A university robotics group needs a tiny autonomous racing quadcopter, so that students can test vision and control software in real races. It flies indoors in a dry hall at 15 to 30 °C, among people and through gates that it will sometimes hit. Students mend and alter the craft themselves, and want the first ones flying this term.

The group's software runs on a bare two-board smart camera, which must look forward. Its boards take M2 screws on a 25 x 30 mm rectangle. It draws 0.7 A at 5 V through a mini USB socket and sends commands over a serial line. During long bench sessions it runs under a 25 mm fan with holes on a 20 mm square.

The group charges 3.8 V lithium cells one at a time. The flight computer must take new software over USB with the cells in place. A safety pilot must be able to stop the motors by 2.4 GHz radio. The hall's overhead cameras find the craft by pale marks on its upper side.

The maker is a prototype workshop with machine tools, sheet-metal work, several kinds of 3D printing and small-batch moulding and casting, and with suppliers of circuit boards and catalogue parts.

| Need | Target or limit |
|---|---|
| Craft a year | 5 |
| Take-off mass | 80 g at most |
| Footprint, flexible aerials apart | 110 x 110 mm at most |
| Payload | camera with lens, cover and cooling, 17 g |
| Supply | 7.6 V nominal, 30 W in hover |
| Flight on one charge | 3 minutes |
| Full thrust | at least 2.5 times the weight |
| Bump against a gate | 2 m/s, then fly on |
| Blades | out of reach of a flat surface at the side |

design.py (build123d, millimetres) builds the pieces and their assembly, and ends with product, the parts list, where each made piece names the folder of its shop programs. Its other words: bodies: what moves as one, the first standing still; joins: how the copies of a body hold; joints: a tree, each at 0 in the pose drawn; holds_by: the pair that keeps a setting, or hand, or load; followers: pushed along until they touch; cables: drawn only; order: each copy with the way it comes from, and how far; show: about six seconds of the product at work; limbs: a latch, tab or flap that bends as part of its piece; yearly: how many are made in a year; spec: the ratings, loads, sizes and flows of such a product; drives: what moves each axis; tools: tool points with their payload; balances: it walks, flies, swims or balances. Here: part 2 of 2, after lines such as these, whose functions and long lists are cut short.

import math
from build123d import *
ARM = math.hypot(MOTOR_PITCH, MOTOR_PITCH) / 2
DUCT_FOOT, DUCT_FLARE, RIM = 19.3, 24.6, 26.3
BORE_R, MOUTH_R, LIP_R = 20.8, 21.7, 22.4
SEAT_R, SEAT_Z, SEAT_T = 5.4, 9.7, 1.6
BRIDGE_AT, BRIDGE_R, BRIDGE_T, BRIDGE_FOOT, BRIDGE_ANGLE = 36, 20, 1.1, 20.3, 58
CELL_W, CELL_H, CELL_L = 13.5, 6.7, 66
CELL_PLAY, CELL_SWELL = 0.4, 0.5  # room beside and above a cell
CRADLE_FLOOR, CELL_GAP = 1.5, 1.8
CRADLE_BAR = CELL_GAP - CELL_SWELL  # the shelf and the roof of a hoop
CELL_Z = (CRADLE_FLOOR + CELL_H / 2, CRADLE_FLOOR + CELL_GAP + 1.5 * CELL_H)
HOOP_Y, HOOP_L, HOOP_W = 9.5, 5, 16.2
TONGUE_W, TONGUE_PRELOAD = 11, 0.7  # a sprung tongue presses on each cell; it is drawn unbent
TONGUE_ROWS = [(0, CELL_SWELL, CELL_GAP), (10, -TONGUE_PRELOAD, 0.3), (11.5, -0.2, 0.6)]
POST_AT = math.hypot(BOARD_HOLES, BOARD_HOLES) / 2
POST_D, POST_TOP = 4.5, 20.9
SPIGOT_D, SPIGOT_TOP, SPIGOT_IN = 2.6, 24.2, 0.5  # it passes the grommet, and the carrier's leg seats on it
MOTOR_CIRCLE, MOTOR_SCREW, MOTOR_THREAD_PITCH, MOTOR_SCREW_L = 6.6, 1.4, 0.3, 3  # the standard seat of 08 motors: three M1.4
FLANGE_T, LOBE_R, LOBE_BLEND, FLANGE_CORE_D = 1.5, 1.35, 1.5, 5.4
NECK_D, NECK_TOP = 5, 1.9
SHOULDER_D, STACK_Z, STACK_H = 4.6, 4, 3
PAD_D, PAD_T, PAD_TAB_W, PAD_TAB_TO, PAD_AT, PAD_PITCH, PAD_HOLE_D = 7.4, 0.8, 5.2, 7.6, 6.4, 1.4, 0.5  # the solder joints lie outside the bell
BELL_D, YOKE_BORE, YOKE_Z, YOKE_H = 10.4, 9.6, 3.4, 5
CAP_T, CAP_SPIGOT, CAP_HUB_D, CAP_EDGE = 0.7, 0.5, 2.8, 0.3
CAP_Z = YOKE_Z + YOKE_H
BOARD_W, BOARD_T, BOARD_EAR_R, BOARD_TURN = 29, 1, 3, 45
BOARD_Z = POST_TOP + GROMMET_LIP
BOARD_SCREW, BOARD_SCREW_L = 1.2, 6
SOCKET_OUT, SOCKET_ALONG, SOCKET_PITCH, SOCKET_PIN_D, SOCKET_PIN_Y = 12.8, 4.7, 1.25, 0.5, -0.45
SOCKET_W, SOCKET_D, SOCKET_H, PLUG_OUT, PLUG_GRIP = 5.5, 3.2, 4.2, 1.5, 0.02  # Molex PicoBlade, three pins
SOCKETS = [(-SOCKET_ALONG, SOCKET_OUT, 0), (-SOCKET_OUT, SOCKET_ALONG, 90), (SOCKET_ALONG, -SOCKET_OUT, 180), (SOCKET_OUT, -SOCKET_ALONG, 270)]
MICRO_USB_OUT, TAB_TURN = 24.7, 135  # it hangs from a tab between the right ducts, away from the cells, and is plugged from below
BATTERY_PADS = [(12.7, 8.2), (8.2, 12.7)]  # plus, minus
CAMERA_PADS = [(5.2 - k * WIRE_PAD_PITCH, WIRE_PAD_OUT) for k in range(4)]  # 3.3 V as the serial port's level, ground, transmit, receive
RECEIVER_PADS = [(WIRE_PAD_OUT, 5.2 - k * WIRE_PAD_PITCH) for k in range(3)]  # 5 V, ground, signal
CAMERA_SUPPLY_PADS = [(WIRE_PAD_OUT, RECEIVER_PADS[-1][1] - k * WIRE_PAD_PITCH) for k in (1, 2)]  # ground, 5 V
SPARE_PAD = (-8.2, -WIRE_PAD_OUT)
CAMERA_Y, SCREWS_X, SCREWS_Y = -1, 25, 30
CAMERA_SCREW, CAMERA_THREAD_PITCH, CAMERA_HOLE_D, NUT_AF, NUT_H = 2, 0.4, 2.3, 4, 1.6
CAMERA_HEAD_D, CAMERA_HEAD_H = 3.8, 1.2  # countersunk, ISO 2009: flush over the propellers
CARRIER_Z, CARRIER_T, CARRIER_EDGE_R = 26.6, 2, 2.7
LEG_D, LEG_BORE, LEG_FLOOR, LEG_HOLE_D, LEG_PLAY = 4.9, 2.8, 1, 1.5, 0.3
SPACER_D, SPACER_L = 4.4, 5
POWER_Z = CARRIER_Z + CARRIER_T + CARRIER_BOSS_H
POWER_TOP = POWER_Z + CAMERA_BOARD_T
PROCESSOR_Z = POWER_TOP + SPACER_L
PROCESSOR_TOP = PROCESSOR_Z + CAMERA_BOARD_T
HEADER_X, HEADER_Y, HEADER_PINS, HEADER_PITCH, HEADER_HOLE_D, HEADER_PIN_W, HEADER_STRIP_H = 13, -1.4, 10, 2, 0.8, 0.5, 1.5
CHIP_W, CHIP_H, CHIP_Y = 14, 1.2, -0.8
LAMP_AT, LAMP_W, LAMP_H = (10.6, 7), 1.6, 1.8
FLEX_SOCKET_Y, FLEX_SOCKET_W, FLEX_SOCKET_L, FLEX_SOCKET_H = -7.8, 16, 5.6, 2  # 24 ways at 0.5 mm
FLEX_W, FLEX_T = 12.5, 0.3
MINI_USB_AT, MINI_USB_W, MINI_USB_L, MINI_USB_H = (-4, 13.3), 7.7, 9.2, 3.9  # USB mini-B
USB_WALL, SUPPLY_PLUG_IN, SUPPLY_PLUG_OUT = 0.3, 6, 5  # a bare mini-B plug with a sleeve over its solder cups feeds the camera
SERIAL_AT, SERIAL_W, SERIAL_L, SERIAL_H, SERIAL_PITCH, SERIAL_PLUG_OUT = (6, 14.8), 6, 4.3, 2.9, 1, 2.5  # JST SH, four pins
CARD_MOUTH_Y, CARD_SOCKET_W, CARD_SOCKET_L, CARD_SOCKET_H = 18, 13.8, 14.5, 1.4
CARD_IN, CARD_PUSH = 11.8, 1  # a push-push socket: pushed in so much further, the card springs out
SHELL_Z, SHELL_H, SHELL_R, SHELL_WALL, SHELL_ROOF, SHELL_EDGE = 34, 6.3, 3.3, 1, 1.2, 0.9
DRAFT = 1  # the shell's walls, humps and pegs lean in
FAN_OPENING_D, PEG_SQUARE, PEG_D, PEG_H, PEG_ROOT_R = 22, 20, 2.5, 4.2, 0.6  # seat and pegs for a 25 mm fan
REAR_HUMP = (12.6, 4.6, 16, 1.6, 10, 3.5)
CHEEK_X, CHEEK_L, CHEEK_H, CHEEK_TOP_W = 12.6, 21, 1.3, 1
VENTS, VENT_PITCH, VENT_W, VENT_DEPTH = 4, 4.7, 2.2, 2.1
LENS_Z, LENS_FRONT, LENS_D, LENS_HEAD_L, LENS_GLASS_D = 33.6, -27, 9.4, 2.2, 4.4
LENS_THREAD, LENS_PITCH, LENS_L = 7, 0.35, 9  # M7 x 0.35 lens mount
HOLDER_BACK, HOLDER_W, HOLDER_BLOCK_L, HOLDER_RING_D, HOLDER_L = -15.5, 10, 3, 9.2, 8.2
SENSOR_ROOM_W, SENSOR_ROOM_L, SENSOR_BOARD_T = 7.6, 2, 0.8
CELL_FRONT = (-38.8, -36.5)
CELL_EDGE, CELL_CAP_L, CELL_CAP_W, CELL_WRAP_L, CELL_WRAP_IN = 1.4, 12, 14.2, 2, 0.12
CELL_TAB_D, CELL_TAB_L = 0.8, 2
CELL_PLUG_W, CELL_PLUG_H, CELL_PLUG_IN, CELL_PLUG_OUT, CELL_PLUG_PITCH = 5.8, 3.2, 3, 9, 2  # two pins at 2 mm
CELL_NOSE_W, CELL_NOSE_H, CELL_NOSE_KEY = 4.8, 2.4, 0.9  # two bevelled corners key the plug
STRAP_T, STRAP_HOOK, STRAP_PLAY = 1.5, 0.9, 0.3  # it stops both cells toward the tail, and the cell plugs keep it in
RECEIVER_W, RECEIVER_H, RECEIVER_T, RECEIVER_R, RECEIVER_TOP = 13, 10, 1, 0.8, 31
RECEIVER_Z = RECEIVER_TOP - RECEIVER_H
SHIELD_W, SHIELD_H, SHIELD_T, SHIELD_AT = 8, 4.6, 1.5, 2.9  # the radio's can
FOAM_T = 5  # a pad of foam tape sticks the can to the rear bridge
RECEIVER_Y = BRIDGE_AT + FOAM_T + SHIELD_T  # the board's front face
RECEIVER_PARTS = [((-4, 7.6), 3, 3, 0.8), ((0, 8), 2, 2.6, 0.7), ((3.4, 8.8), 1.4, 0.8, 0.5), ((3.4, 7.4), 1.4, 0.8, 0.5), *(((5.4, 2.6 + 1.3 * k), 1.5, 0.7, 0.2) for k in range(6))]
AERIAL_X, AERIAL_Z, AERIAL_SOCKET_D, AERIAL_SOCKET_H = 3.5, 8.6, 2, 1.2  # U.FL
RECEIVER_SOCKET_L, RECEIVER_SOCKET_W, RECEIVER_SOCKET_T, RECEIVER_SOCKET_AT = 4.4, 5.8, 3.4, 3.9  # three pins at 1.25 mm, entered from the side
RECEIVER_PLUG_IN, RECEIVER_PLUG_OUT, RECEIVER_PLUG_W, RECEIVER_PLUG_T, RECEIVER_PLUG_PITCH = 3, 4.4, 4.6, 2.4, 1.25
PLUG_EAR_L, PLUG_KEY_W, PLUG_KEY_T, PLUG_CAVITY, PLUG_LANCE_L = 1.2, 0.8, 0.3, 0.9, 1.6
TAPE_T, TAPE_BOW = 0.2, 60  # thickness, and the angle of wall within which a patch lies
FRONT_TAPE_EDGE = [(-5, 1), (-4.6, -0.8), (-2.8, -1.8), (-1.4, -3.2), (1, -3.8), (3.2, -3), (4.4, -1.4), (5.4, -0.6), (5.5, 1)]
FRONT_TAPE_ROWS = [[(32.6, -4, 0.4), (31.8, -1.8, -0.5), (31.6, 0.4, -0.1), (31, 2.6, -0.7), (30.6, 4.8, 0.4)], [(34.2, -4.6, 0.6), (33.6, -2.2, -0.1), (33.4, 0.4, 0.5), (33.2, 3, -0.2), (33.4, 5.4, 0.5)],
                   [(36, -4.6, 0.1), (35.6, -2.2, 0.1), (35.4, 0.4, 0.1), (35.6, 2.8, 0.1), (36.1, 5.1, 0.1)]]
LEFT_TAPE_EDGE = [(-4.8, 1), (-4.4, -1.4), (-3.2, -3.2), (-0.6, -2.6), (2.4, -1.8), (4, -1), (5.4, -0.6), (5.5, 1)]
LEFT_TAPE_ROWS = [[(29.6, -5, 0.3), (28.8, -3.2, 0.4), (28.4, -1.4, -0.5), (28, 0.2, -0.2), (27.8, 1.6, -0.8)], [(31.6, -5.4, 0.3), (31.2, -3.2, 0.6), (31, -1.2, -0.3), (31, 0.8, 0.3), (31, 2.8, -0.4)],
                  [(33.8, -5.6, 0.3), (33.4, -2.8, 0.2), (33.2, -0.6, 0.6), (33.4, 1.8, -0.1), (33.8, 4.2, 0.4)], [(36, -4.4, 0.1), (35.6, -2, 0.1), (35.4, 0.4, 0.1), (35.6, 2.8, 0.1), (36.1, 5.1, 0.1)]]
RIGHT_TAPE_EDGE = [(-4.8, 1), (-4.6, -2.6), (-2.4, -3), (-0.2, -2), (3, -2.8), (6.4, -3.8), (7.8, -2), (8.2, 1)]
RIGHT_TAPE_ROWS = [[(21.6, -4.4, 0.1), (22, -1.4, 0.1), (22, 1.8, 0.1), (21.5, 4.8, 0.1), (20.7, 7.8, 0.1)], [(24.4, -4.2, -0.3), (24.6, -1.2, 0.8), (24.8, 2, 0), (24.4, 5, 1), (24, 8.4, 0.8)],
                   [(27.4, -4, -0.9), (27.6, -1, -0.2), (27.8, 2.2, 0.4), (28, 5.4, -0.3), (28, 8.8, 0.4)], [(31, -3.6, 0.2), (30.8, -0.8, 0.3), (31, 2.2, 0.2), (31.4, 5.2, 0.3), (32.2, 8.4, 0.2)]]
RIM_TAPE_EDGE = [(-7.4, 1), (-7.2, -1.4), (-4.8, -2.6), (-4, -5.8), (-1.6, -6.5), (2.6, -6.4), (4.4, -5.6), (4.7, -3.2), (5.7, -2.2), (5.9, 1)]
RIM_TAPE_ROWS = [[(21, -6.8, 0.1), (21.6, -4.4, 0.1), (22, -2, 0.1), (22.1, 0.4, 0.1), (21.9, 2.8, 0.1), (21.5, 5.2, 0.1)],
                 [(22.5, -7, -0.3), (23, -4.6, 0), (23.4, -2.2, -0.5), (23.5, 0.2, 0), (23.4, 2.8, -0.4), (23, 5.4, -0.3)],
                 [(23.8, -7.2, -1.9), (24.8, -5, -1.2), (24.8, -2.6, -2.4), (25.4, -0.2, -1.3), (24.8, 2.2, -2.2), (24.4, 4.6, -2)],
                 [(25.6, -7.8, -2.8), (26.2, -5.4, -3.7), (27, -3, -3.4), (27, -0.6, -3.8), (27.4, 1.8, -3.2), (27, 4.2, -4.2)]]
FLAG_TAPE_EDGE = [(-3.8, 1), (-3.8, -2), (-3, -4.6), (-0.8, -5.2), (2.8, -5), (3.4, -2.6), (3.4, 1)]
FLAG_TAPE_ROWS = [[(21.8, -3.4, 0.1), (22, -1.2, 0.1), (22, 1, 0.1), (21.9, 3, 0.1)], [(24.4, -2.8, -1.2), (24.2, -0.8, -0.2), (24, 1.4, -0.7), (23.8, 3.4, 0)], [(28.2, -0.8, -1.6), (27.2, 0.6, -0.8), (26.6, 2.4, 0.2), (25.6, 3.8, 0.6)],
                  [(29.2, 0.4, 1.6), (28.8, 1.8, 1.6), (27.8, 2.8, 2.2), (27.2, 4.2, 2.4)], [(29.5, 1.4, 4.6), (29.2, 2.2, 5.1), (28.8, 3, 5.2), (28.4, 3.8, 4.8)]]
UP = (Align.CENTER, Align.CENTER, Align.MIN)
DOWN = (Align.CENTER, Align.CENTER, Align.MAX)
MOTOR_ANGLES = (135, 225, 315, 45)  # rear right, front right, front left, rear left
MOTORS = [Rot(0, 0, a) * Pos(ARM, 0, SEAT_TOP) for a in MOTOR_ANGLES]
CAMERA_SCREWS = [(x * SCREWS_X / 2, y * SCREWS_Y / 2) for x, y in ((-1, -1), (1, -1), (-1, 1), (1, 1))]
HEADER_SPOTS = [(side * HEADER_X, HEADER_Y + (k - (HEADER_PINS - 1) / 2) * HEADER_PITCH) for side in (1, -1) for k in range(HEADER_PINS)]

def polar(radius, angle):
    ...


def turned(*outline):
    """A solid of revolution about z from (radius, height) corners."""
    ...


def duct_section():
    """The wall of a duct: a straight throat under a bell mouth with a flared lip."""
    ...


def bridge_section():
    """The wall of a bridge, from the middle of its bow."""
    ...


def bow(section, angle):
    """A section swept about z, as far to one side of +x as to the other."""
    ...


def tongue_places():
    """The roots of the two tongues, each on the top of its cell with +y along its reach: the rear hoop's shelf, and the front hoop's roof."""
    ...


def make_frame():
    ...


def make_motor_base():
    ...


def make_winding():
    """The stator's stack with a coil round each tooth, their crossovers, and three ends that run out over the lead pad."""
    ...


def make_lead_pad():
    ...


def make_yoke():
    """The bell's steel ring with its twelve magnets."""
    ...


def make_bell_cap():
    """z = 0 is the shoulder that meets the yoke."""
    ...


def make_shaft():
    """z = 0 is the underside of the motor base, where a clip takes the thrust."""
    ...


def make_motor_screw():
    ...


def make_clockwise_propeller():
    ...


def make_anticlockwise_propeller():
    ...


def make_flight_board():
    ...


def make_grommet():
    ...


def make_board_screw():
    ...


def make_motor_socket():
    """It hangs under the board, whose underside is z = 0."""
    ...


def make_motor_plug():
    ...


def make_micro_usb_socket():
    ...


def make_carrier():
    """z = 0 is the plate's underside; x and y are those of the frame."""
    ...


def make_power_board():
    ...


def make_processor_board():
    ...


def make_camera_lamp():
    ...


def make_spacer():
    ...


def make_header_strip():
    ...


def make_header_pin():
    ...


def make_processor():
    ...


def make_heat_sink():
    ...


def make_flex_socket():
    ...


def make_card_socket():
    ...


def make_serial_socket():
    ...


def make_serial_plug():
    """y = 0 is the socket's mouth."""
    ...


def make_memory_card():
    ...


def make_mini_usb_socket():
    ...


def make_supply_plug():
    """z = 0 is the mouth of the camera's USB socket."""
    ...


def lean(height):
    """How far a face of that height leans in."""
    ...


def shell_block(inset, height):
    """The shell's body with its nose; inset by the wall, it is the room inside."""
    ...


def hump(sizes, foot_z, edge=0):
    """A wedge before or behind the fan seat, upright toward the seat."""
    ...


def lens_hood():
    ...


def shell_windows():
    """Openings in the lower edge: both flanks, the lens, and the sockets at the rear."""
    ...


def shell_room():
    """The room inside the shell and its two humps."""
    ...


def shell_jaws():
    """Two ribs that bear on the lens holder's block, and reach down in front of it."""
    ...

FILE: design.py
def make_camera_shell():
    """z = 0 is the lower edge; x and y count from the middle of the four screws."""
    side, boss_z = SCREWS_X / 2 + SHELL_R, PROCESSOR_TOP - SHELL_Z
    with BuildPart() as shell:
        add(shell_block(0, SHELL_H))
        fillet(shell.faces().sort_by(Axis.Z)[-1].edges(), SHELL_EDGE)
        add([lens_hood(), hump(REAR_HUMP, SHELL_H, 0.5)])
        # Cheeks beside the fan seat
        with BuildSketch(Plane.XZ) as cheeks:
            Polygon((CHEEK_X, SHELL_H - SHELL_EDGE), (side - 0.2, SHELL_H - SHELL_EDGE), (side - 0.3, SHELL_H - 0.3), (CHEEK_X + CHEEK_TOP_W, SHELL_H + CHEEK_H), (CHEEK_X + 0.1, SHELL_H + CHEEK_H), align=None)
            mirror(about=Plane.YZ)
        extrude(cheeks.sketch, CHEEK_L / 2, both=True)
        add(shell_room(), mode=Mode.SUBTRACT)
        add(shell_jaws())
        add(shell_windows(), mode=Mode.SUBTRACT)
        # Corner bosses press the boards onto the spacers
        with Locations((0, 0, boss_z)), Locations(CAMERA_SCREWS):
            Cylinder(SHELL_R - SHELL_WALL + 0.1, SHELL_H - SHELL_ROOF - boss_z, align=UP)
            Hole(CAMERA_HOLE_D / 2)
        with Locations((0, 0, SHELL_H)):
            with GridLocations(PEG_SQUARE, PEG_SQUARE, 2, 2):
                Cone(PEG_D / 2 + lean(PEG_H), PEG_D / 2, PEG_H, align=UP)
            CounterSinkHole(FAN_OPENING_D / 2, FAN_OPENING_D / 2 + 0.3, 2 * SHELL_WALL, 90)
        fillet(shell.edges().group_by(Axis.Z)[-1], 0.9)
        fillet(shell.edges().filter_by(GeomType.CIRCLE).filter_by(lambda e: e.is_closed and abs(e.radius - PEG_D / 2 - lean(PEG_H)) < 0.01), PEG_ROOT_R)
        with BuildSketch(Plane.XY.offset(SHELL_H - VENT_DEPTH)) as vents, GridLocations(2 * side, VENT_PITCH, 2, VENTS):
            RectangleRounded(2 * (side - CHEEK_X - CHEEK_TOP_W - 0.2), VENT_W, 0.5)
        extrude(vents.sketch, VENT_DEPTH + CHEEK_H, taper=-2 * DRAFT, mode=Mode.SUBTRACT)
    return shell.part


def make_lens_holder():
    """The sensor board lies on z = 0; the lens looks along +z."""
    with BuildPart() as holder:
        with BuildSketch():
            RectangleRounded(HOLDER_W, HOLDER_W, 1)
        extrude(amount=HOLDER_BLOCK_L)
        with Locations((0, 0, HOLDER_BLOCK_L)):
            Cone(HOLDER_RING_D / 2 + lean(HOLDER_L - HOLDER_BLOCK_L), HOLDER_RING_D / 2, HOLDER_L - HOLDER_BLOCK_L, align=UP)
        chamfer(holder.edges().sort_by(Axis.Z)[-1], 0.3)
        for z in (0, SENSOR_ROOM_L):
            with BuildSketch(Plane.XY.offset(z)):
                RectangleRounded(SENSOR_ROOM_W - 2 * lean(z), SENSOR_ROOM_W - 2 * lean(z), 0.5)
        loft(ruled=True, mode=Mode.SUBTRACT)
        Hole(LENS_THREAD / 2)
    return holder.part


def make_lens():
    """z = 0 is the front rim."""
    r, glass = LENS_D / 2, LENS_GLASS_D / 2
    with BuildPart() as lens:
        add(turned((0, -LENS_L), (LENS_THREAD / 2, -LENS_L), (LENS_THREAD / 2, -LENS_HEAD_L - 0.6), (r - 0.4, -LENS_HEAD_L), (r, 0.4 - LENS_HEAD_L), (r, -1.3), (r - 0.2, -1.1), (r, -0.9), (r, -0.4),
                   (r - 0.4, 0), (r - 1.2, 0), (r - 1.4, -0.4), (glass + 0.3, -0.5), (glass, -0.8), (glass, -1.8), (0, -1.8)))
    return lens.part


def make_lens_glass():
    with BuildPart() as glass:
        with BuildSketch(Plane.XZ):
            with BuildLine():
                Polyline((0, -0.3), (0, -1.8), (LENS_GLASS_D / 2, -1.8), (LENS_GLASS_D / 2, -0.9))
                TangentArc((0, -0.3), (LENS_GLASS_D / 2, -0.9), tangent=(1, 0))
            make_face()
        revolve(axis=Axis.Z)
    return glass.part


def make_sensor_board():
    """In the lens holder's axes: board, image sensor, and the flexible tail that ends in the processor board's socket."""
    tail_y, tail_l = PROCESSOR_Z - FLEX_SOCKET_H / 2 - LENS_Z, CAMERA_Y + FLEX_SOCKET_Y - HOLDER_BACK
    with BuildPart() as board:
        Box(HOLDER_W - 0.6, HOLDER_W - 0.6, SENSOR_BOARD_T, align=DOWN)
        Box(6, 6, 1, align=UP)
        with BuildSketch(Plane.XZ.offset(-tail_y)):
            Polygon((4, -SENSOR_BOARD_T), (-4, -SENSOR_BOARD_T), (-FLEX_W / 2, -3), (-FLEX_W / 2, -tail_l), (FLEX_W / 2, -tail_l), (FLEX_W / 2, -3), align=None)
        extrude(amount=FLEX_T / 2, both=True)
    return board.part


def nylon_screw(length):
    """Slotted countersunk head, ISO 2009; z = 0 is its top."""
    r, head_r = CAMERA_SCREW / 2, CAMERA_HEAD_D / 2
    with BuildPart() as screw:
        add(turned((0, -length), (r - 0.2, -length), (r, 0.2 - length), (r, -CAMERA_HEAD_H), (head_r, head_r - r - CAMERA_HEAD_H), (head_r, 0), (0, 0)))
        Box(CAMERA_HEAD_D, 0.5, 0.5, align=DOWN, mode=Mode.SUBTRACT)
    return screw.part


def make_long_nylon_screw():
    return nylon_screw(NYLON_SCREWS["Long nylon screw"])


def make_medium_nylon_screw():
    return nylon_screw(NYLON_SCREWS["Medium nylon screw"])


def make_short_nylon_screw():
    return nylon_screw(NYLON_SCREWS["Short nylon screw"])


def make_nylon_nut():
    corner = NUT_AF / math.sqrt(3)
    with BuildPart() as nut:
        with BuildSketch():
            RegularPolygon(corner, 6)
        extrude(amount=NUT_H)
        add(turned((CAMERA_SCREW / 2, 0), (NUT_AF / 2, 0), (corner + 0.05, 0.25), (corner + 0.05, NUT_H - 0.25), (NUT_AF / 2, NUT_H), (CAMERA_SCREW / 2, NUT_H)), mode=Mode.INTERSECT)
    return nut.part


# ---- Cells, receiver, tape ----


def cell_bar(start, end, grow=0):
    """A length of the cell's section; y = 0 is the cell's front end."""
    with BuildPart() as bar:
        with BuildSketch(Plane.XZ.offset(-start)) as section:
            RectangleRounded(CELL_W + 2 * grow, CELL_H + 2 * grow, CELL_EDGE + grow)
        extrude(section.sketch, start - end)
    return bar.part


def make_cell():
    with BuildPart() as cell:
        add(cell_bar(CELL_WRAP_L, CELL_L - CELL_CAP_L))
        add([cell_bar(1, CELL_WRAP_L, -0.3), cell_bar(CELL_L - CELL_CAP_L, CELL_L - CELL_PLUG_IN - CELL_TAB_L, -0.5)])
    return cell.part


def make_cell_wrap():
    """The insulating wrap, shrunk over the pouch's folded front seam."""
    with BuildPart() as wrap:
        add(cell_bar(0, CELL_WRAP_L, -CELL_WRAP_IN))
        fillet(wrap.faces().sort_by(Axis.Y)[0].edges(), 0.6)
        add(cell_bar(1, CELL_WRAP_L, -0.3 - PLUG_GRIP), mode=Mode.SUBTRACT)
    return wrap.part


def cell_plug_nose(grip):
    """What enters the cell's cap; it fits one way up only."""
    with BuildPart() as nose:
        Box(CELL_NOSE_W, CELL_PLUG_IN, CELL_NOSE_H + grip, align=(Align.CENTER, Align.MAX, Align.CENTER))
        chamfer(nose.edges().filter_by(Axis.Y).group_by(Axis.Z)[-1], CELL_NOSE_KEY)
    return nose.part


def make_cell_cap():
    with BuildPart() as cap:
        with BuildSketch(Plane.XZ.offset(-CELL_L)):
            RectangleRounded(CELL_CAP_W, CELL_H, 1)
        extrude(amount=CELL_CAP_L)
        fillet(cap.faces().sort_by(Axis.Y)[-1].edges(), 0.5)
        add(cell_bar(CELL_L - CELL_CAP_L, CELL_L - CELL_PLUG_IN - CELL_TAB_L, -0.5 - PLUG_GRIP), mode=Mode.SUBTRACT)
        with Locations((0, CELL_L)):
            add(cell_plug_nose(0), mode=Mode.SUBTRACT)
        with BuildSketch(Plane.XZ.offset(-CELL_L)), GridLocations(CELL_PLUG_PITCH, 0, 2, 1):
            Circle(CELL_TAB_D / 2 + 0.1)
        extrude(amount=CELL_CAP_L, mode=Mode.SUBTRACT)
    return cap.part


def make_cell_plug():
    """y = 0 is the cap's end."""
    with BuildPart() as plug:
        Box(CELL_PLUG_W, CELL_PLUG_OUT, CELL_PLUG_H, align=(Align.CENTER, Align.MIN, Align.CENTER))
        chamfer(plug.edges().filter_by(Axis.Y).group_by(Axis.Z)[-1], 0.5)
        with Locations((0, CELL_PLUG_OUT - 0.4)):
            Box(CELL_PLUG_W + 0.8, 0.8, CELL_PLUG_H)
        add(cell_plug_nose(PLUG_GRIP))
    return plug.part


def make_cell_strap():
    """Two arms hook round the rear hoop, and a bar between the plugs backs both caps. x and y are those of the frame; z = 0 lies midway between the cells."""
    inner, hook, outer = HOOP_W / 2, HOOP_W / 2 - STRAP_HOOK, HOOP_W / 2 + STRAP_T
    front = HOOP_Y - HOOP_L / 2 - STRAP_PLAY
    lower, upper = (y + CELL_L + STRAP_PLAY for y in CELL_FRONT)
    height = CELL_Z[1] - CELL_Z[0] - CELL_PLUG_H - 2 * STRAP_PLAY
    side = [(inner, upper), (inner, front), (hook, front), (hook, front - STRAP_T), (outer, front - STRAP_T), (outer, upper + STRAP_T)]
    with BuildPart() as strap:
        with BuildSketch():
            Polygon(*side, *((-x, y) for x, y in reversed(side)), align=None)
        extrude(amount=height / 2, both=True)
        # The lower cell ends further forward
        with Locations((0, lower, 0)):
            Box(CELL_CAP_W, upper - lower + STRAP_T, height / 2, align=(Align.CENTER, Align.MIN, Align.MAX))
    return strap.part


def make_receiver():
    """The board stands on z = 0; y = 0 is its front face, and the aerials' sockets lie on its back."""
    with BuildPart() as receiver:
        with BuildSketch(Plane.XZ):
            RectangleRounded(RECEIVER_W, RECEIVER_H, RECEIVER_R, align=(Align.CENTER, Align.MIN))
        extrude(amount=-RECEIVER_T)
        for middle, *sizes in [((0, SHIELD_AT), SHIELD_W, SHIELD_H, SHIELD_T), *RECEIVER_PARTS]:
            with Locations(Plane.XZ), Locations(middle):
                Box(*sizes, align=UP)
        with BuildSketch(Plane.XZ.offset(-RECEIVER_T)), Locations((AERIAL_X, AERIAL_Z), (-AERIAL_X, AERIAL_Z)):
            Circle(AERIAL_SOCKET_D / 2)
        extrude(amount=-AERIAL_SOCKET_H)
    return receiver.part


def make_receiver_pad():
    """Foam tape, pressed into the bow of the rear bridge."""
    with BuildPart() as pad:
        with BuildSketch():
            with Locations((0, BRIDGE_AT)):
                Rectangle(SHIELD_W, FOAM_T, align=(Align.CENTER, Align.MIN))
            with Locations((0, BRIDGE_AT + BRIDGE_R)):
                Circle(BRIDGE_R, mode=Mode.INTERSECT)
        extrude(amount=SHIELD_H / 2, both=True)
    return pad.part


def receiver_plug_nose(grip):
    """What enters the socket toward -x; a rib on its back lets it in one way only."""
    with BuildPart() as nose:
        Box(RECEIVER_PLUG_IN, RECEIVER_PLUG_T + grip, RECEIVER_PLUG_W, align=(Align.MAX, Align.CENTER, Align.CENTER))
        with Locations((0, RECEIVER_PLUG_T / 2)):
            Box(RECEIVER_PLUG_IN, 2 * PLUG_KEY_T, PLUG_KEY_W, align=(Align.MAX, Align.CENTER, Align.CENTER))
    return nose.part


def make_receiver_socket():
    """x = 0 is its mouth."""
    with BuildPart() as socket:
        Box(RECEIVER_SOCKET_L, RECEIVER_SOCKET_T, RECEIVER_SOCKET_W, align=(Align.MAX, Align.CENTER, Align.CENTER))
        fillet(socket.faces().sort_by(Axis.Y)[-1].edges().filter_by(Axis.X), 0.4)
        add(receiver_plug_nose(0), mode=Mode.SUBTRACT)
    return socket.part


def make_receiver_plug():
    """x = 0 is the socket's mouth. The housing tapers to two ears for the fingernails; each contact has a cavity for its wire and a window for its lance."""
    root, waist, ear = RECEIVER_SOCKET_W / 2 - 0.2, RECEIVER_PLUG_W / 2 - 0.1, RECEIVER_PLUG_OUT - PLUG_EAR_L
    with BuildPart() as plug:
        with BuildSketch(Plane.XZ) as side:
            Polygon((0, -root), (ear, -waist), (ear, -waist - PLUG_KEY_T), (RECEIVER_PLUG_OUT, -waist - PLUG_KEY_T),
                    (RECEIVER_PLUG_OUT, waist + PLUG_KEY_T), (ear, waist + PLUG_KEY_T), (ear, waist), (0, root), align=None)
            fillet(side.vertices().group_by(Axis.X)[-1], 0.7)
        extrude(amount=RECEIVER_SOCKET_T / 2 - 0.2, both=True)
        add(receiver_plug_nose(2 * PLUG_GRIP))
        for k in (-1, 0, 1):
            with Locations((RECEIVER_PLUG_OUT, 0, k * RECEIVER_PLUG_PITCH)):
                Box(PLUG_EAR_L, PLUG_CAVITY + 0.4, PLUG_CAVITY, align=(Align.MAX, Align.CENTER, Align.CENTER), mode=Mode.SUBTRACT)
            with Locations((ear / 2, -RECEIVER_SOCKET_T / 2, k * RECEIVER_PLUG_PITCH)):
                Box(PLUG_LANCE_L, 1.2, PLUG_CAVITY - 0.2, mode=Mode.SUBTRACT)
    return plug.part


def tape_skin(wall, keep_to=None):
    """The section of tape that is pressed over a wall; keep_to leaves off the leg on the wall's bulging face, beyond that radius."""
    with BuildSketch() as skin:
        offset(wall, TAPE_T)
        add(wall, mode=Mode.SUBTRACT)
        if keep_to:
            with BuildLine():
                Polyline((wall.bounding_box().min.X + TAPE_T, 0), (wall.bounding_box().min.X + TAPE_T, DUCT_FLARE), (keep_to, RIM), (keep_to, RIM + 1), (2 * keep_to, RIM + 1), (2 * keep_to, 0), close=True)
            make_face(mode=Mode.SUBTRACT)
    return skin.sketch


def tape(skin, edge, rows, place=Location()):
    """A patch whose stuck part wraps a rim at z = 0 down to its torn edge, and whose free part is crumpled; place is the middle of the wall's bow."""
    with BuildPart() as patch:
        with Locations(place * Pos(0, 0, -RIM)):
            add(bow(skin, TAPE_BOW))
        with BuildSketch(Plane.YZ):
            with BuildLine():
                Spline(edge)
                Line(edge[0], edge[-1])
            make_face()
        extrude(amount=ARM + BRIDGE_R, dir=(1, 0, 0), mode=Mode.INTERSECT)
        add(Solid.thicken(Face.make_surface_from_array_of_points(rows), TAPE_T, normal_override=(0, 0, 1)))
    return patch.part


def bridge_tape(edge, rows):
    return tape(tape_skin(bridge_section(), BRIDGE_R + BRIDGE_T), edge, rows, Pos(BRIDGE_AT + BRIDGE_R, 0) * Rot(0, 0, 180))


def make_front_tape():
    return bridge_tape(FRONT_TAPE_EDGE, FRONT_TAPE_ROWS)


def make_left_tape():
    return bridge_tape(LEFT_TAPE_EDGE, LEFT_TAPE_ROWS)


def make_right_tape():
    return tape(tape_skin(duct_section(), LIP_R), RIGHT_TAPE_EDGE, RIGHT_TAPE_ROWS)


def make_rim_tape():
    return tape(tape_skin(duct_section()), RIM_TAPE_EDGE, RIM_TAPE_ROWS)


def make_flag_tape():
    return tape(tape_skin(duct_section()), FLAG_TAPE_EDGE, FLAG_TAPE_ROWS)


NYLON_SCREWS = {"Long nylon screw": 20, "Medium nylon screw": 18, "Short nylon screw": 16}
OVER = Rot(180, 0, 0)
FLIGHT_BOARD = Pos(0, 0, BOARD_Z) * Rot(0, 0, BOARD_TURN)
CAMERA = Pos(0, CAMERA_Y, 0)
OPTICS = Pos(0, HOLDER_BACK, LENS_Z) * Rot(90, 0, 0)
MOTOR_SOCKETS = [FLIGHT_BOARD * Pos(x, y) * Rot(0, 0, turn) for x, y, turn in SOCKETS]
CELLS = [Pos(0, y, z) for y, z in zip(CELL_FRONT, CELL_Z)]
SERIAL_MOUTH = CAMERA * Pos(SERIAL_AT[0], SERIAL_AT[1] + SERIAL_L / 2, POWER_TOP + SERIAL_H / 2)
USB_MOUTH = CAMERA * Pos(MINI_USB_AT[0], MINI_USB_AT[1] + MINI_USB_L / 2, POWER_TOP + MINI_USB_H / 2)
RECEIVER = Pos(0, RECEIVER_Y, RECEIVER_Z)
RECEIVER_MOUTH = RECEIVER * Pos(RECEIVER_W / 2, RECEIVER_T + RECEIVER_SOCKET_T / 2, RECEIVER_SOCKET_AT)
RIMS = [Pos(*polar(ARM, a), RIM) for a in MOTOR_ANGLES]

if __name__ == "__main__":
    motor_base, lead_pad, winding, motor_screw = make_motor_base(), make_lead_pad(), make_winding(), make_motor_screw()
    yoke, bell_cap, shaft = make_yoke(), make_bell_cap(), make_shaft()
    clockwise, anticlockwise = make_clockwise_propeller(), make_anticlockwise_propeller()

    grommet, board_screw, motor_socket, motor_plug = make_grommet(), make_board_screw(), make_motor_socket(), make_motor_plug()
    spacer, header_strip, header_pin, long_screw, nut = make_spacer(), make_header_strip(), make_header_pin(), make_long_nylon_screw(), make_nylon_nut()
    cell, cell_wrap, cell_cap, cell_plug = make_cell(), make_cell_wrap(), make_cell_cap(), make_cell_plug()
    posts = [Pos(*polar(POST_AT, a)) for a in (0, 90, 180, 270)]
    corners = [CAMERA * Pos(x, y) for x, y in CAMERA_SCREWS]
    props = [motor * Pos(0, 0, CAP_Z + CAP_T) * Rot(0, 0, 45) for motor in MOTORS]
    lens = Pos(0, LENS_FRONT, LENS_Z) * Rot(90, 0, 0)
    between_boards = POWER_TOP + SPACER_L / 2
    assembly = Compound(children=[
        Location() * make_frame(),  # Frame-1
        *[motor * motor_base for motor in MOTORS],  # Motor base
        *[motor * Pos(0, 0, NECK_TOP) * lead_pad for motor in MOTORS],  # Lead pad
        *[motor * winding for motor in MOTORS],  # Winding
        *[motor * Pos(0, 0, YOKE_Z) * yoke for motor in MOTORS],  # Yoke
        *[motor * Pos(0, 0, CAP_Z) * bell_cap for motor in MOTORS],  # Bell cap
        *[motor * shaft for motor in MOTORS],  # Shaft
        *[motor * Pos(*polar(MOTOR_CIRCLE / 2, a), -SEAT_T) * OVER * motor_screw for motor in MOTORS for a in (0, 120, 240)],  # Motor screw
        props[0] * clockwise,  # Red propeller-1
        props[2] * clockwise,  # Clockwise propeller-1
        *[props[k] * anticlockwise for k in (1, 3)],  # Anticlockwise propeller
        FLIGHT_BOARD * make_flight_board(),  # Flight board-1
        *[place * motor_socket for place in MOTOR_SOCKETS],  # Motor socket
        *[place * motor_plug for place in MOTOR_SOCKETS],  # Motor plug
        FLIGHT_BOARD * Rot(0, 0, TAB_TURN) * Pos(MICRO_USB_OUT, 0) * OVER * make_micro_usb_socket(),  # Micro USB socket-1
        *[post * Pos(0, 0, POST_TOP) * grommet for post in posts],  # Grommet
        *[post * Pos(0, 0, SPIGOT_TOP + LEG_FLOOR) * board_screw for post in posts],  # Board screw
        Pos(0, 0, CARRIER_Z) * make_carrier(),  # Carrier-1
        *[corner * Pos(0, 0, CARRIER_Z) * OVER * long_screw for corner in corners[:2]],  # Long nylon screw
        corners[2] * Pos(0, 0, CARRIER_Z) * OVER * make_medium_nylon_screw(),  # Medium nylon screw-1
        corners[3] * Pos(0, 0, CARRIER_Z) * OVER * make_short_nylon_screw(),  # Short nylon screw-1
        CAMERA * Pos(0, 0, POWER_Z) * make_power_board(),  # Power board-1
        CAMERA * Pos(*LAMP_AT, POWER_TOP) * make_camera_lamp(),  # Camera lamp-1
        CAMERA * Pos(MINI_USB_AT[0], MINI_USB_AT[1] - MINI_USB_L / 2, POWER_TOP + MINI_USB_H / 2) * Rot(90, 180, 0) * make_mini_usb_socket(),  # Mini USB socket-1
        CAMERA * Pos(*SERIAL_AT, POWER_TOP) * make_serial_socket(),  # Serial socket-1
        SERIAL_MOUTH * make_serial_plug(),  # Serial plug-1
        USB_MOUTH * Rot(90, 180, 0) * make_supply_plug(),  # Supply plug-1
        CAMERA * Pos(0, CARD_MOUTH_Y - CARD_SOCKET_L / 2, POWER_Z - CARD_SOCKET_H) * make_card_socket(),  # Card socket-1
        CAMERA * Pos(0, CARD_MOUTH_Y - CARD_IN, POWER_Z - CARD_SOCKET_H / 2) * make_memory_card(),  # Memory card-1
        *[corner * Pos(0, 0, POWER_TOP) * spacer for corner in corners],  # Spacer
        *[CAMERA * Pos(side * HEADER_X, HEADER_Y, between_boards) * header_strip for side in (1, -1)],  # Header strip
        *[CAMERA * Pos(x, y, between_boards) * header_pin for x, y in HEADER_SPOTS],  # Header pin
        CAMERA * Pos(0, 0, PROCESSOR_Z) * make_processor_board(),  # Processor board-1
        CAMERA * Pos(0, FLEX_SOCKET_Y, PROCESSOR_Z) * OVER * make_flex_socket(),  # Flex socket-1
        CAMERA * Pos(0, CHIP_Y, PROCESSOR_TOP) * make_processor(),  # Processor-1
        CAMERA * Pos(0, CHIP_Y, PROCESSOR_TOP + CHIP_H) * make_heat_sink(),  # Heat sink-1
        OPTICS * make_lens_holder(),  # Lens holder-1
        OPTICS * make_sensor_board(),  # Sensor board-1
        lens * make_lens(),  # Lens-1
        lens * make_lens_glass(),  # Lens glass-1
        CAMERA * Pos(0, 0, SHELL_Z) * make_camera_shell(),  # Camera shell-1
        *[corner * Pos(0, 0, SHELL_Z + SHELL_H) * nut for corner in corners],  # Nylon nut
        *[place * cell for place in CELLS],  # Cell
        *[place * cell_wrap for place in CELLS],  # Cell wrap
        *[place * cell_cap for place in CELLS],  # Cell cap
        *[place * Pos(0, CELL_L) * cell_plug for place in CELLS],  # Cell plug
        Pos(0, 0, sum(CELL_Z) / 2) * make_cell_strap(),  # Cell strap-1
        Pos(0, 0, RECEIVER_Z + SHIELD_AT) * make_receiver_pad(),  # Receiver pad-1
        RECEIVER * make_receiver(),  # Receiver-1
        RECEIVER_MOUTH * make_receiver_socket(),  # Receiver socket-1
        RECEIVER_MOUTH * make_receiver_plug(),  # Receiver plug-1
        Pos(0, 0, RIM) * Rot(0, 0, -90) * make_front_tape(),  # Front tape-1
        Pos(0, 0, RIM) * make_left_tape(),  # Left tape-1
        RIMS[1] * Rot(0, 0, 90) * make_right_tape(),  # Right tape-1
        RIMS[1] * Rot(0, 0, -90) * make_rim_tape(),  # Rim tape-1
        RIMS[3] * Rot(0, 0, 45) * make_flag_tape(),  # Flag tape-1
    ])


# ---- Wiring ----


def lead(d, finish, *points, ends=("frame", "frame")):
    """A wire through points on the frame, from one body to another. A point is (x, y, z), or ((x, y, z), heading) where the heading is given."""
    bodies = [ends[0], *["frame"] * (len(points) - 2), ends[1]]
    spots = [Vector(p[0] if len(p) == 2 else p) for p in points]
    ways = [Vector(p[1]) if len(p) == 2 else spots[min(k + 1, len(spots) - 1)] - spots[max(k - 1, 0)] for k, p in enumerate(points)]
    return {"d": d, "finish": finish, "through": [[body, [round(v, 2) for v in spot], [round(v, 3) for v in way.normalized()]] for body, spot, way in zip(bodies, spots, ways)]}


def at(place, *point):
    return tuple((place * Pos(*point)).position)


def heading(place, *way):
    return tuple((place * Pos(*way)).position - place.position)


def on_board(pad, d):
    """Where a wire of that diameter lies on a pad of the flight board."""
    return at(FLIGHT_BOARD, *pad, BOARD_T + d / 2)


def motor_leads(k):
    """Three phase leads from under the lead pad, between two struts and up into the plug."""
    motor, socket, side = MOTORS[k], MOTOR_SOCKETS[k], 1 if k % 2 else -1
    return [lead(0.7, finish, (at(motor, -PAD_AT, n * PAD_PITCH, NECK_TOP - 0.35), heading(motor, -1, 0, 0)), (at(motor, -PAD_TAB_TO - 0.2, n * 1.1, NECK_TOP - 0.35), heading(motor, -1, 0, 0.15)),
                 at(motor, -10, n * 0.8, 2.8), at(motor, -15.5, n * 0.8 - side * 1.5, 4.6), at(motor, -22, n * SOCKET_PITCH - side * 4, 2.4), (at(socket, -n * SOCKET_PITCH, 0, -SOCKET_H - PLUG_OUT), (0, 0, 1)))
            for n, finish in zip((-side, 0, side), ("#c8341e plastic", "black plastic", "#1c2340 plastic"))]


def cell_pin(k, side, out=CELL_PLUG_OUT):
    return at(CELLS[k], side * CELL_PLUG_PITCH / 2, CELL_L + out, 0)


def aerial_root(side):
    return at(RECEIVER, side * AERIAL_X, RECEIVER_T + AERIAL_SOCKET_H / 2, AERIAL_Z + AERIAL_SOCKET_D / 2)


BACK, FORWARD = (0, 1, 0), (0, -1, 0)
TIERS = {1: "lower", 2: "upper"}
CELL_BODIES = [f"{tier} cell" for tier in TIERS.values()]
cell_tabs = [lead(CELL_TAB_D, "nickel", cell_pin(k, side, -CELL_PLUG_IN - CELL_TAB_L), cell_pin(k, side, -CELL_PLUG_IN), ends=(body, body)) for k, body in enumerate(CELL_BODIES) for side in (1, -1)]
BATTERY_LEAD_D = 1.6  # 22 AWG in silicone
battery_leads = [
    lead(BATTERY_LEAD_D, "#a8281e plastic", (cell_pin(0, 1), BACK), ((2.8, 41.2, 9.8), (0.2, 0, 1)), ((3.5, 41.3, 13.6), (0, -0.05, 1)), ((3.4, 35.5, 19), FORWARD), (3.4, 27, 21.5), (3.4, 20.5, 23.7),
         (on_board(BATTERY_PADS[0], BATTERY_LEAD_D), FORWARD), ends=(CELL_BODIES[0], "frame")),
    lead(BATTERY_LEAD_D, "#1c2340 plastic", (cell_pin(1, 1), BACK), ((1.2, 42, 13.2), (0, 1, -0.15)), ((1.2, 47, 7), (0, 0, -1)), ((0.2, 43, 1), (-0.2, -1, 0)), ((-0.8, 39, 3.9), (-0.1, -1, 0.7)),
         (cell_pin(0, -1), FORWARD), ends=CELL_BODIES[::-1]),
    lead(BATTERY_LEAD_D, "black plastic", (cell_pin(1, -1), BACK), ((-5.3, 44.6, 14.6), (-1, 0, 0.45)), ((-9.4, 39.6, 17), (0.1, -1, 0.3)), ((-6.2, 35.2, 18), (0.8, -0.6, 0.1)), ((-3.2, 30, 18.8), (0.05, -1, 0.3)), (-3.2, 20.5, 23.7),
         (on_board(BATTERY_PADS[1], BATTERY_LEAD_D), FORWARD), ends=(CELL_BODIES[1], "frame")),
]
# They loop up behind the camera, and come down beside the memory card's way out
camera_leads = [
    lead(0.6, finish, (at(SERIAL_MOUTH, (1.5 - n) * SERIAL_PITCH, SERIAL_PLUG_OUT, 0), BACK), (7.8 - 0.8 * n, 23.5 + 0.2 * n, 36), (6.4 - 0.6 * n, 23 + 0.7 * n, 41.4 - 0.5 * n), (1, 22 + 0.7 * n, 44 - 0.9 * n),
         (-5 + 0.2 * n, 23 + 0.7 * n, 40 - 0.5 * n), ((-6.4, 23.5 + 0.7 * n, 29), (0, 0, -1)), (-3.4 - 0.1 * n, 22.6 + 0.7 * n, 26.6), (-3 - 0.4 * n, 19.5, 25.6 - 0.5 * n), (-3.8 - 0.5 * n, 15.6 - 0.6 * n, 25.2), on_board(pad, 0.6))
    for n, (pad, finish) in enumerate(zip(CAMERA_PADS, ("#e0602a plastic", "black plastic", "#c8341e plastic", "#e08a2a plastic")))
]
# They cross over the memory card, and come down on its other side
supply_leads = [
    lead(0.6, finish, (at(USB_MOUTH, 0.4 - 0.8 * n, SUPPLY_PLUG_OUT, 0), BACK), ((2, 27 + 0.9 * n, 33.4), (1, 0, 0)), ((6.2 + 0.5 * n, 27 + 0.9 * n, 29.8), (0, -0.2, -1)), ((3.2 + 0.8 * n, 23.6, 27 - 0.2 * n), (-0.4, -1, -0.2)),
         ((3.4 + 0.8 * n, 19.5, 26.1), (0.2, -1, 0)), (7 + 0.9 * n, 13, 25.7), on_board(pad, 0.6))
    for n, (pad, finish) in enumerate(zip(CAMERA_SUPPLY_PADS, ("black plastic", "#c8341e plastic")))
]
receiver_leads = [
    lead(0.6, finish, (at(RECEIVER_MOUTH, RECEIVER_PLUG_OUT - PLUG_EAR_L, 0, (n - 1) * RECEIVER_PLUG_PITCH), (1, 0, 0)), (at(RECEIVER_MOUTH, RECEIVER_PLUG_OUT, 0, (n - 1) * RECEIVER_PLUG_PITCH), (1, 0, 0)),
         ((13.2 + 0.5 * n, 46.6 + 0.6 * n, 21.4 + 0.8 * n), (0, 0.2, -1)), ((10.4 + 0.2 * n, 46.6 + 0.7 * n, 18.4), (-1, -0.3, 0)), (1.6 + 0.9 * n, 41.6 + 0.3 * n, 19.4), (0.4 + 0.7 * n, 33, 19.6),
         (0.4 + 0.7 * n, 27, 23.5), (3.2 + 0.6 * n, 19.5, 25.3), (4 + 0.7 * n, 15.8 - 0.3 * n, 25.2), on_board(pad, 0.6))
    for n, (pad, finish) in enumerate(zip(RECEIVER_PADS, ("#c8341e plastic", "black plastic", "white plastic")))
]
aerials = [
    lead(0.9, "#202020 plastic", (aerial_root(-1), (0, 0, 1)), ((-4.6, 45.3, 45.3), (0, 0.2, 1))),
    lead(0.8, "#e4dfcf plastic", ((-4.6, 45.3, 45.3), (0, 0.2, 1)), (-4.4, 48, 55.3), ((-4, 52.5, 63), (0.3, 0.6, 1))),
    lead(0.9, "#55554f plastic", (aerial_root(1), (0.5, 0.8, 0.7)), ((9.3, 51.3, 32), (1, 1, 0))),
    lead(0.8, "#e4dfcf plastic", ((9.3, 51.3, 32), (1, 1, 0)), (14.5, 56, 32.2), (19.5, 59, 34.5), (26, 63, 34.8)),
]
spare_lead = lead(1, "#e8802a plastic", (on_board(SPARE_PAD, 1), FORWARD), (3.6, -20, 24.6), (3.3, -24.5, 26.6), (3.1, -29, 24.5), (3.2, -34, 19.2), (5, -38.4, 16.4), (7.2, -38.2, 12.5))


# ---- Product ----


def copies(name, numbers):
    return [f"{name}-{n}" for n in numbers]


def share(name, motor, count):
    """The copies of a piece that belong to one motor."""
    return copies(name, range((motor - 1) * count + 1, motor * count + 1))


def put(names, way=None, travel=20, **more):
    return {"put": [names] if isinstance(names, str) else names, **({"from": way, "travel": travel} if way else {}), **more}


def made(folder, material, finish):
    return {"folder": folder, "material": material, "finish": finish}


def bought(name, material, finish, grams, **more):
    return {"bought": name, "material": material, "finish": finish, "grams": grams, **more}


def thread(male, d, pitch, start, end, spots=((0, 0),)):
    return [{"male": male, "d": d, "pitch": pitch, "from": [x, y, start], "to": [x, y, end]} for x, y in spots]


ABOVE, BELOW, BEHIND, AHEAD = [0, 0, 1], [0, 0, -1], [0, 1, 0], [0, -1, 0]
FOUR = (1, 2, 3, 4)
ROTORS = dict(zip(FOUR, ("rear right rotor", "front right rotor", "front left rotor", "rear left rotor")))
PROPELLERS = dict(zip(FOUR, ("Red propeller-1", "Anticlockwise propeller-1", "Clockwise propeller-1", "Anticlockwise propeller-2")))
CAMERA_UNIT = [*(f"{name}-1" for name in ("Power board", "Processor board", "Processor", "Camera lamp", "Mini USB socket", "Serial socket", "Card socket", "Flex socket")),
               *copies("Header strip", (1, 2)), *copies("Header pin", range(1, 2 * HEADER_PINS + 1))]
TAPES = ["Front tape", "Left tape", "Right tape", "Rim tape", "Flag tape"]
NYLON = ["Long nylon screw-1", "Long nylon screw-2", "Medium nylon screw-1", "Short nylon screw-1"]
MOTOR_NAME = "brushless outrunner motor 0803, 15000 rpm/V, 7.6 V, 5 A peak"
RECEIVER_NAME = "2.4 GHz diversity receiver 5 V 0.15 W, PPM"
CELL_NAME = "LiHV stick cell 1S 3.8 V 380 mAh 60C"
CAMERA_NAME = "JeVois-A33 smart camera without case and fan, four cores at 1.34 GHz, 256 MB, 5 V 3.5 W"
LENS_NAME = "wide-angle lens M7 x 0.35"


def tongue_box(place):
    corners = at(place, -TONGUE_W / 2 - 0.1, 0, -TONGUE_PRELOAD), at(place, TONGUE_W / 2 + 0.1, TONGUE_ROWS[-1][0] + 0.1, CELL_GAP)
    return [[pick(pair) for pair in zip(*corners)] for pick in (min, max)]


def motor_joins(m):
    return [[PROPELLERS[m], f"Shaft-{m}", "press"], [f"Motor socket-{m}", "Flight board-1", "solder"], [f"Motor plug-{m}", f"Motor socket-{m}", "press"]]


def motor_steps(m):
    return [put([f"{part}-{m}" for part in ("Motor base", "Lead pad", "Winding", "Yoke", "Bell cap", "Shaft")], ABOVE), put(share("Motor screw", m, 3), BELOW, 6)]


product = {
    "name": "Autonomous racing quadcopter",
    "yearly": 5,  # a laboratory builds a few for its own flights
    "pieces": {
        # At this number no mould pays: frame, propellers, carrier, shell and strap are sintered from nylon powder and dyed, and the holes that grip are drilled
        "Frame": made("frame", "PA12", "#1b1b1a plastic"),
        # Each motor is a catalogue unit of 2.5 g that comes wound, balanced and tested
        "Motor base": bought(MOTOR_NAME, "aluminium 7075-T6", "#701a14 anodised", 0.3, threads=thread(False, MOTOR_SCREW, MOTOR_THREAD_PITCH, 0, FLANGE_T, [polar(MOTOR_CIRCLE / 2, a) for a in (0, 120, 240)])),
        "Lead pad": bought(MOTOR_NAME, "FR4", "black plastic", 0.07),
        "Winding": bought(MOTOR_NAME, "copper", "copper", 0.9),  # drawn in one with its stack, and each coil as one block
        "Yoke": bought(MOTOR_NAME, "mild steel S235", "blackened steel", 0.95),
        "Bell cap": bought(MOTOR_NAME, "aluminium 7075-T6", "#c8341e anodised", 0.2),
        "Shaft": bought(MOTOR_NAME, "stainless steel 420", "stainless steel", 0.1),
        "Motor screw": bought("pan head screw M1.4x3 with locking patch", "steel", "blackened steel", 0.06, threads=thread(True, MOTOR_SCREW, MOTOR_THREAD_PITCH, 0, -MOTOR_SCREW_L)),
        "Red propeller": made("clockwise_propeller", "PA12", "#c8482a plastic"),
        "Clockwise propeller": made("clockwise_propeller", "PA12", "#3c3a37 plastic"),
        "Anticlockwise propeller": made("anticlockwise_propeller", "PA12", "#3c3a37 plastic"),
        "Flight board": made("flight_board", "FR4", "black plastic"),
        # Plugs and sockets are drawn as their housings, without contacts
        "Motor socket": bought("socket Molex PicoBlade 53047-0310, 3 pins", "PA6", "white plastic", 0.1),
        "Motor plug": bought("plug Molex PicoBlade 51021-0300, 3 pins", "PA6", "white plastic", 0.06),
        "Micro USB socket": bought("USB micro-B socket Molex 105133-0001, upright", "stainless steel 304", "stainless steel", 0.25),
        "Grommet": bought("silicone damping grommet, bore 2.5, for a 3.5 mm hole", "silicone", "black rubber", 0.04),
        "Board screw": {"bought": f"TAPPING {BOARD_SCREW}x{BOARD_SCREW_L}"},
        "Carrier": made("carrier", "PA12", "#2c2c2a plastic"),
        **{name: bought(f"nylon countersunk screw M2x{length}", "PA6", "white plastic", 0.08, threads=thread(True, CAMERA_SCREW, CAMERA_THREAD_PITCH, -CAMERA_HEAD_H, -length)) for name, length in NYLON_SCREWS.items()},
        "Nylon nut": bought("nylon hexagon nut M2", "PA6", "white plastic", 0.02, threads=thread(False, CAMERA_SCREW, CAMERA_THREAD_PITCH, 0, NUT_H)),
        # The camera's electronics are a catalogue unit: two boards that come joined, populated and tested, with their sockets
        "Power board": bought(CAMERA_NAME, "FR4", "black plastic", 2.6),
        "Processor board": bought(CAMERA_NAME, "FR4", "black plastic", 2.6),
        "Header strip": bought(CAMERA_NAME, "PA6", "black plastic", 0.08),
        "Header pin": bought(CAMERA_NAME, "brass C260", "gold", 0.016),
        "Processor": bought(CAMERA_NAME, "bakelite", "black plastic", 0.5),
        "Camera lamp": bought(CAMERA_NAME, "PC", "#46f078 plastic", 0.01),
        "Mini USB socket": bought(CAMERA_NAME, "stainless steel 304", "stainless steel", 0.7),
        "Serial socket": bought(CAMERA_NAME, "PA6", "white plastic", 0.1),
        "Card socket": bought(CAMERA_NAME, "stainless steel 304", "stainless steel", 0.4),
        "Flex socket": bought(CAMERA_NAME, "PA6", "#d8d0b8 plastic", 0.3),
        "Serial plug": bought("plug JST SHR-04V-S, 4 pins", "PA6", "white plastic", 0.05),
        "Supply plug": bought("USB mini-B plug with solder cups, sleeved, 1 A", "stainless steel 304", "black plastic", 0.6),
        "Memory card": bought("microSD card 8 GB", "ABS", "black plastic", 0.25),
        "Spacer": bought("nylon spacer 4.4 x 2.3 x 5", "PA6", "#2c2c2a plastic", 0.07),
        "Heat sink": made("heat_sink", "aluminium 5052-H32", "#8c8a82 anodised"),
        "Lens holder": bought("lens holder M7 x 0.35 for a board camera", "ABS", "black plastic", 0.3, threads=thread(False, LENS_THREAD, LENS_PITCH, SENSOR_ROOM_L, HOLDER_L)),
        "Sensor board": bought("image sensor module 1.3 megapixels with flexible tail", "FR4", "#8a5a1c plastic", 0.4),
        "Lens": bought(LENS_NAME, "aluminium 6061-T6", "black plastic", 1.3, threads=thread(True, LENS_THREAD, LENS_PITCH, -LENS_HEAD_L - 0.6, -LENS_L)),
        "Lens glass": bought(LENS_NAME, "glass", "#10161c plastic", 0.1),
        "Camera shell": made("camera_shell", "PA12", "#161616 plastic"),
        "Cell": bought(CELL_NAME, "aluminium", "aluminium", 10.8),  # a soft pouch of aluminium laminate
        "Cell wrap": bought(CELL_NAME, "PET", "black plastic", 0.1),
        "Cell cap": bought(CELL_NAME, "ABS", "black plastic", 0.7),
        "Cell plug": bought("battery plug, 2 pins at 2.0 mm, 9 A", "PA6", "white plastic", 0.2),
        "Cell strap": made("cell_strap", "PA12", "#2c2c2a plastic"),
        "Receiver": bought(RECEIVER_NAME, "FR4", "#2c3820 plastic", 1.1),
        "Receiver socket": bought(RECEIVER_NAME, "PA6", "#eee8cc plastic", 0.1),
        "Receiver plug": bought("receiver plug, 3 pins at 1.25 mm", "PA6", "#eee8cc plastic", 0.1),
        "Receiver pad": bought("double-sided foam tape, 5 thick", "foam", "#2c2c2a plastic", 0.03),
        **{name: bought("self-adhesive tape", "PET", "#e2dcd0 plastic", 0.03, flexible=True) for name in TAPES},
    },
    "bodies": {
        "frame": ["Frame-1"],
        **{f"{tier} cell": [f"{part}-{k}" for part in ("Cell", "Cell wrap", "Cell cap", "Cell plug")] for k, tier in TIERS.items()},
        "cell strap": ["Cell strap-1"],
        **{ROTORS[m]: [f"Bell cap-{m}", f"Yoke-{m}", f"Shaft-{m}", PROPELLERS[m]] for m in FOUR},
    },
    "joins": [
        *[join for m in FOUR for join in motor_joins(m)],
        ["Micro USB socket-1", "Flight board-1", "solder"],
        *[[part, "Power board-1", "solder"] for part in ("Mini USB socket-1", "Serial socket-1", "Card socket-1", "Camera lamp-1")],
        *[[part, "Processor board-1", "solder"] for part in ("Processor-1", "Flex socket-1")],
        *[[pin, board, "solder"] for pin in copies("Header pin", range(1, 2 * HEADER_PINS + 1)) for board in ("Power board-1", "Processor board-1")],
        ["Heat sink-1", "Processor-1", "glue"],  # thermal adhesive
        ["Serial plug-1", "Serial socket-1", "press"],
        ["Supply plug-1", "Mini USB socket-1", "press"],
        ["Memory card-1", "Card socket-1", "press"],  # the push-push latch and the contact springs hold it
        ["Sensor board-1", "Flex socket-1", "press"],  # the socket's flip lock clamps the flexible tail
        ["Sensor board-1", "Lens holder-1", "glue"],
        ["Lens-1", "Lens holder-1", "glue"],  # a dab of lacquer locks the focus
        *[[f"{end}-{k}", f"Cell-{k}", "press"] for k in (1, 2) for end in ("Cell wrap", "Cell cap")],
        *[[f"Cell plug-{k}", f"Cell cap-{k}", "press"] for k in (1, 2)],
        *[["Receiver pad-1", other, "glue"] for other in ("Frame-1", "Receiver-1")],
        ["Receiver socket-1", "Receiver-1", "solder"],
        ["Receiver plug-1", "Receiver socket-1", "press"],
        *[[f"{name}-1", "Frame-1", "glue"] for name in TAPES],  # stuck on by the tape's own adhesive
    ],
    "joints": [
        *[{"name": ROTORS[m], "type": "hinge", "on": "frame", "moves": ROTORS[m], "at": list(at(MOTORS[m - 1], 0, 0, STACK_Z)), "axis": ABOVE} for m in FOUR],
        # With plugs and strap off, a cell slides out to the rear for charging; the strap leaves it only this play, and as much again at its hooks. Its tongue holds it by friction, pressing with about 2.5 N
        *[{"name": f"{tier} cell", "type": "slide", "on": "frame", "moves": f"{tier} cell", "at": [0, 0, z], "axis": BEHIND, "range": [0, STRAP_PLAY],
           "holds_by": ["Frame-1", f"Cell-{k}"]} for (k, tier), z in zip(TIERS.items(), CELL_Z)],
        # The strap's arms slide on the rear hoop, and the cell plugs leave it only this play
        {"name": "cell strap", "type": "slide", "on": "frame", "moves": "cell strap", "at": [0, HOOP_Y, sum(CELL_Z) / 2], "axis": BELOW, "range": [-STRAP_PLAY, STRAP_PLAY],
         "holds_by": ["Frame-1", "Cell strap-1"]},
    ],
    "limbs": [{"name": f"{tier} tongue", "of": "Frame-1", "box": tongue_box(place), "at": list(at(place, 0, 0, CELL_SWELL + CRADLE_BAR / 2)), "axis": list(heading(place, 1, 0, 0)), "range": [0, 10]}
              for tier, place in zip(TIERS.values(), tongue_places())],
    "followers": [{"joint": f"{tier} tongue", "between": [f"{tier} tongue", f"Cell-{k}", f"Cell wrap-{k}"], "toward": -1} for k, tier in TIERS.items()],
    # Direct drive at 0.64 mN m an ampere: 2.5 A rated, 5 A peak, which the motor takes up to 60,000 rpm
    # The propeller hovers on about 1 mN m at 24,000 rpm; the peak torque turns it at 44,000 rpm for 0.6 N, over three times its share of the weight
    # A motor loses about 1 W in hover, which its propeller's wash carries off; a burst of a second at 5 A warms it by 7 K
    "drives": [{"joint": ROTORS[m], "by": [f"Winding-{m}", f"Yoke-{m}"], "rated": 0.0016, "peak": 0.0032, "speed": 360000, "brake": False} for m in FOUR],
    "tools": [{"on": "Carrier-1", "at": [0, CAMERA_Y, LENS_Z], "payload_kg": 0.017}],
    "balances": True,
    # Rails:
    #   7.6 V from two cells in series, 4 A in hover and 21 A in bursts (the cells give 23 A): keyed plugs and battery leads to the flight board, and through its shunts to the four bridges
    #   5 V, 2 A from the flight board's step-down converter: camera (0.7 A), receiver (0.03 A) and the spare lead at the nose, whose end is sealed
    #   3.3 V, 0.6 A from the flight board's regulator: autopilot, inertial sensor, the four commutation controllers and the level pin of the camera's serial port
    #   The camera makes its own rails from the 5 V; the image sensor's flat tail is part of the sensor board
    # Each motor has a 5 A three-phase bridge of six MOSFETs on the flight board, and three leads to its socket; it is commutated by back-EMF, with no encoder or brake.
    # The autopilot measures the cells' voltage and current, and caps the throttle at 5 A a motor and 21 A in all. It ends each burst after a second, and holds 9 A until the cell plugs have cooled. There is no fuse yet.
    # As on all racers of this size, the cell and motor plugs run above their catalogue current in bursts of a second, cooled by the propellers' wash.
    # The supply leads bring 5 V and ground to pins 1 and 5 of the camera's USB socket, its only inlet; the camera leads carry the serial line, its ground and its 3.3 V level.
    # The receiver leads carry 5 V and the radio's signal, which disarms the motors. Pulling a cell plug cuts all power.
    # The flight board's USB socket is plugged from below, with the cells in; a TVS array over its pins guards both data lines
    "cables": [*[wire for k in range(4) for wire in motor_leads(k)], *cell_tabs, *battery_leads, *camera_leads, *supply_leads, *receiver_leads, *aerials, spare_lead],
    "order": [
        put("Frame-1"),
        *[step for m in FOUR for step in motor_steps(m)],
        {"group": "flight board", "steps": [
            put("Flight board-1"),
            put([*copies("Motor socket", FOUR), "Micro USB socket-1"], BELOW, 8),
            put(copies("Grommet", FOUR), ABOVE, 6),
        ]},
        put("@flight board", ABOVE),
        # A pin backs each shaft through its seat, so that the push on the propeller spares the bearings
        put(list(PROPELLERS.values()), ABOVE, 12),
        put("Carrier-1", ABOVE),
        put(copies("Board screw", FOUR), ABOVE, 12),
        put(copies("Motor plug", FOUR), BELOW),
        {"group": "optics", "steps": [put("Lens holder-1"), put("Sensor board-1", BEHIND, 6), put(["Lens-1", "Lens glass-1"], AHEAD, 10)]},
        # The spacers slide in between the boards, where the four pins of a jig line them up
        {"group": "camera", "steps": [
            put(CAMERA_UNIT),
            put("Heat sink-1", ABOVE, 5),
            put(copies("Spacer", (1, 2)), AHEAD, 8),
            put(copies("Spacer", (3, 4)), BEHIND, 8),
            put("@optics", AHEAD, 15),
        ]},
        put("@camera", ABOVE, 25),
        put("Camera shell-1", ABOVE),
        # The screws come up through the ducts, between struts and blades, and push the jig's pins out
        put(NYLON, BELOW, 40),
        put(copies("Nylon nut", FOUR), ABOVE, 10),
        put(["Serial plug-1", "Supply plug-1", "Memory card-1"], BEHIND, 16),
        {"group": "receiver", "steps": [put(["Receiver-1", "Receiver socket-1"]), put("Receiver plug-1", [1, 0, 0], 5), put("Receiver pad-1", AHEAD, 5)]},
        put("@receiver", BEHIND, 20),
        put([f"{name}-1" for name in TAPES], ABOVE, 10),
        *[put([f"Cell-{k}", f"Cell wrap-{k}", f"Cell cap-{k}"], BEHIND, 90) for k in (2, 1)],
        put("Cell strap-1", BELOW),
        put(copies("Cell plug", (1, 2)), BEHIND, 10),
    ],
    "show": [
        {"light": True, "seconds": 0.5},
        *[{"move": {ROTORS[m]: (-1) ** m * turns * 360 for m in FOUR}, "seconds": seconds, "steady": True} for turns, seconds in ((1, 1.5), (4, 1.5), (13, 2.5))],
    ],
    "spec": {"grams": 73, "size": [98, None, None], "volts": 7.6, "watts": 30, "run_hours": 0.05},
}
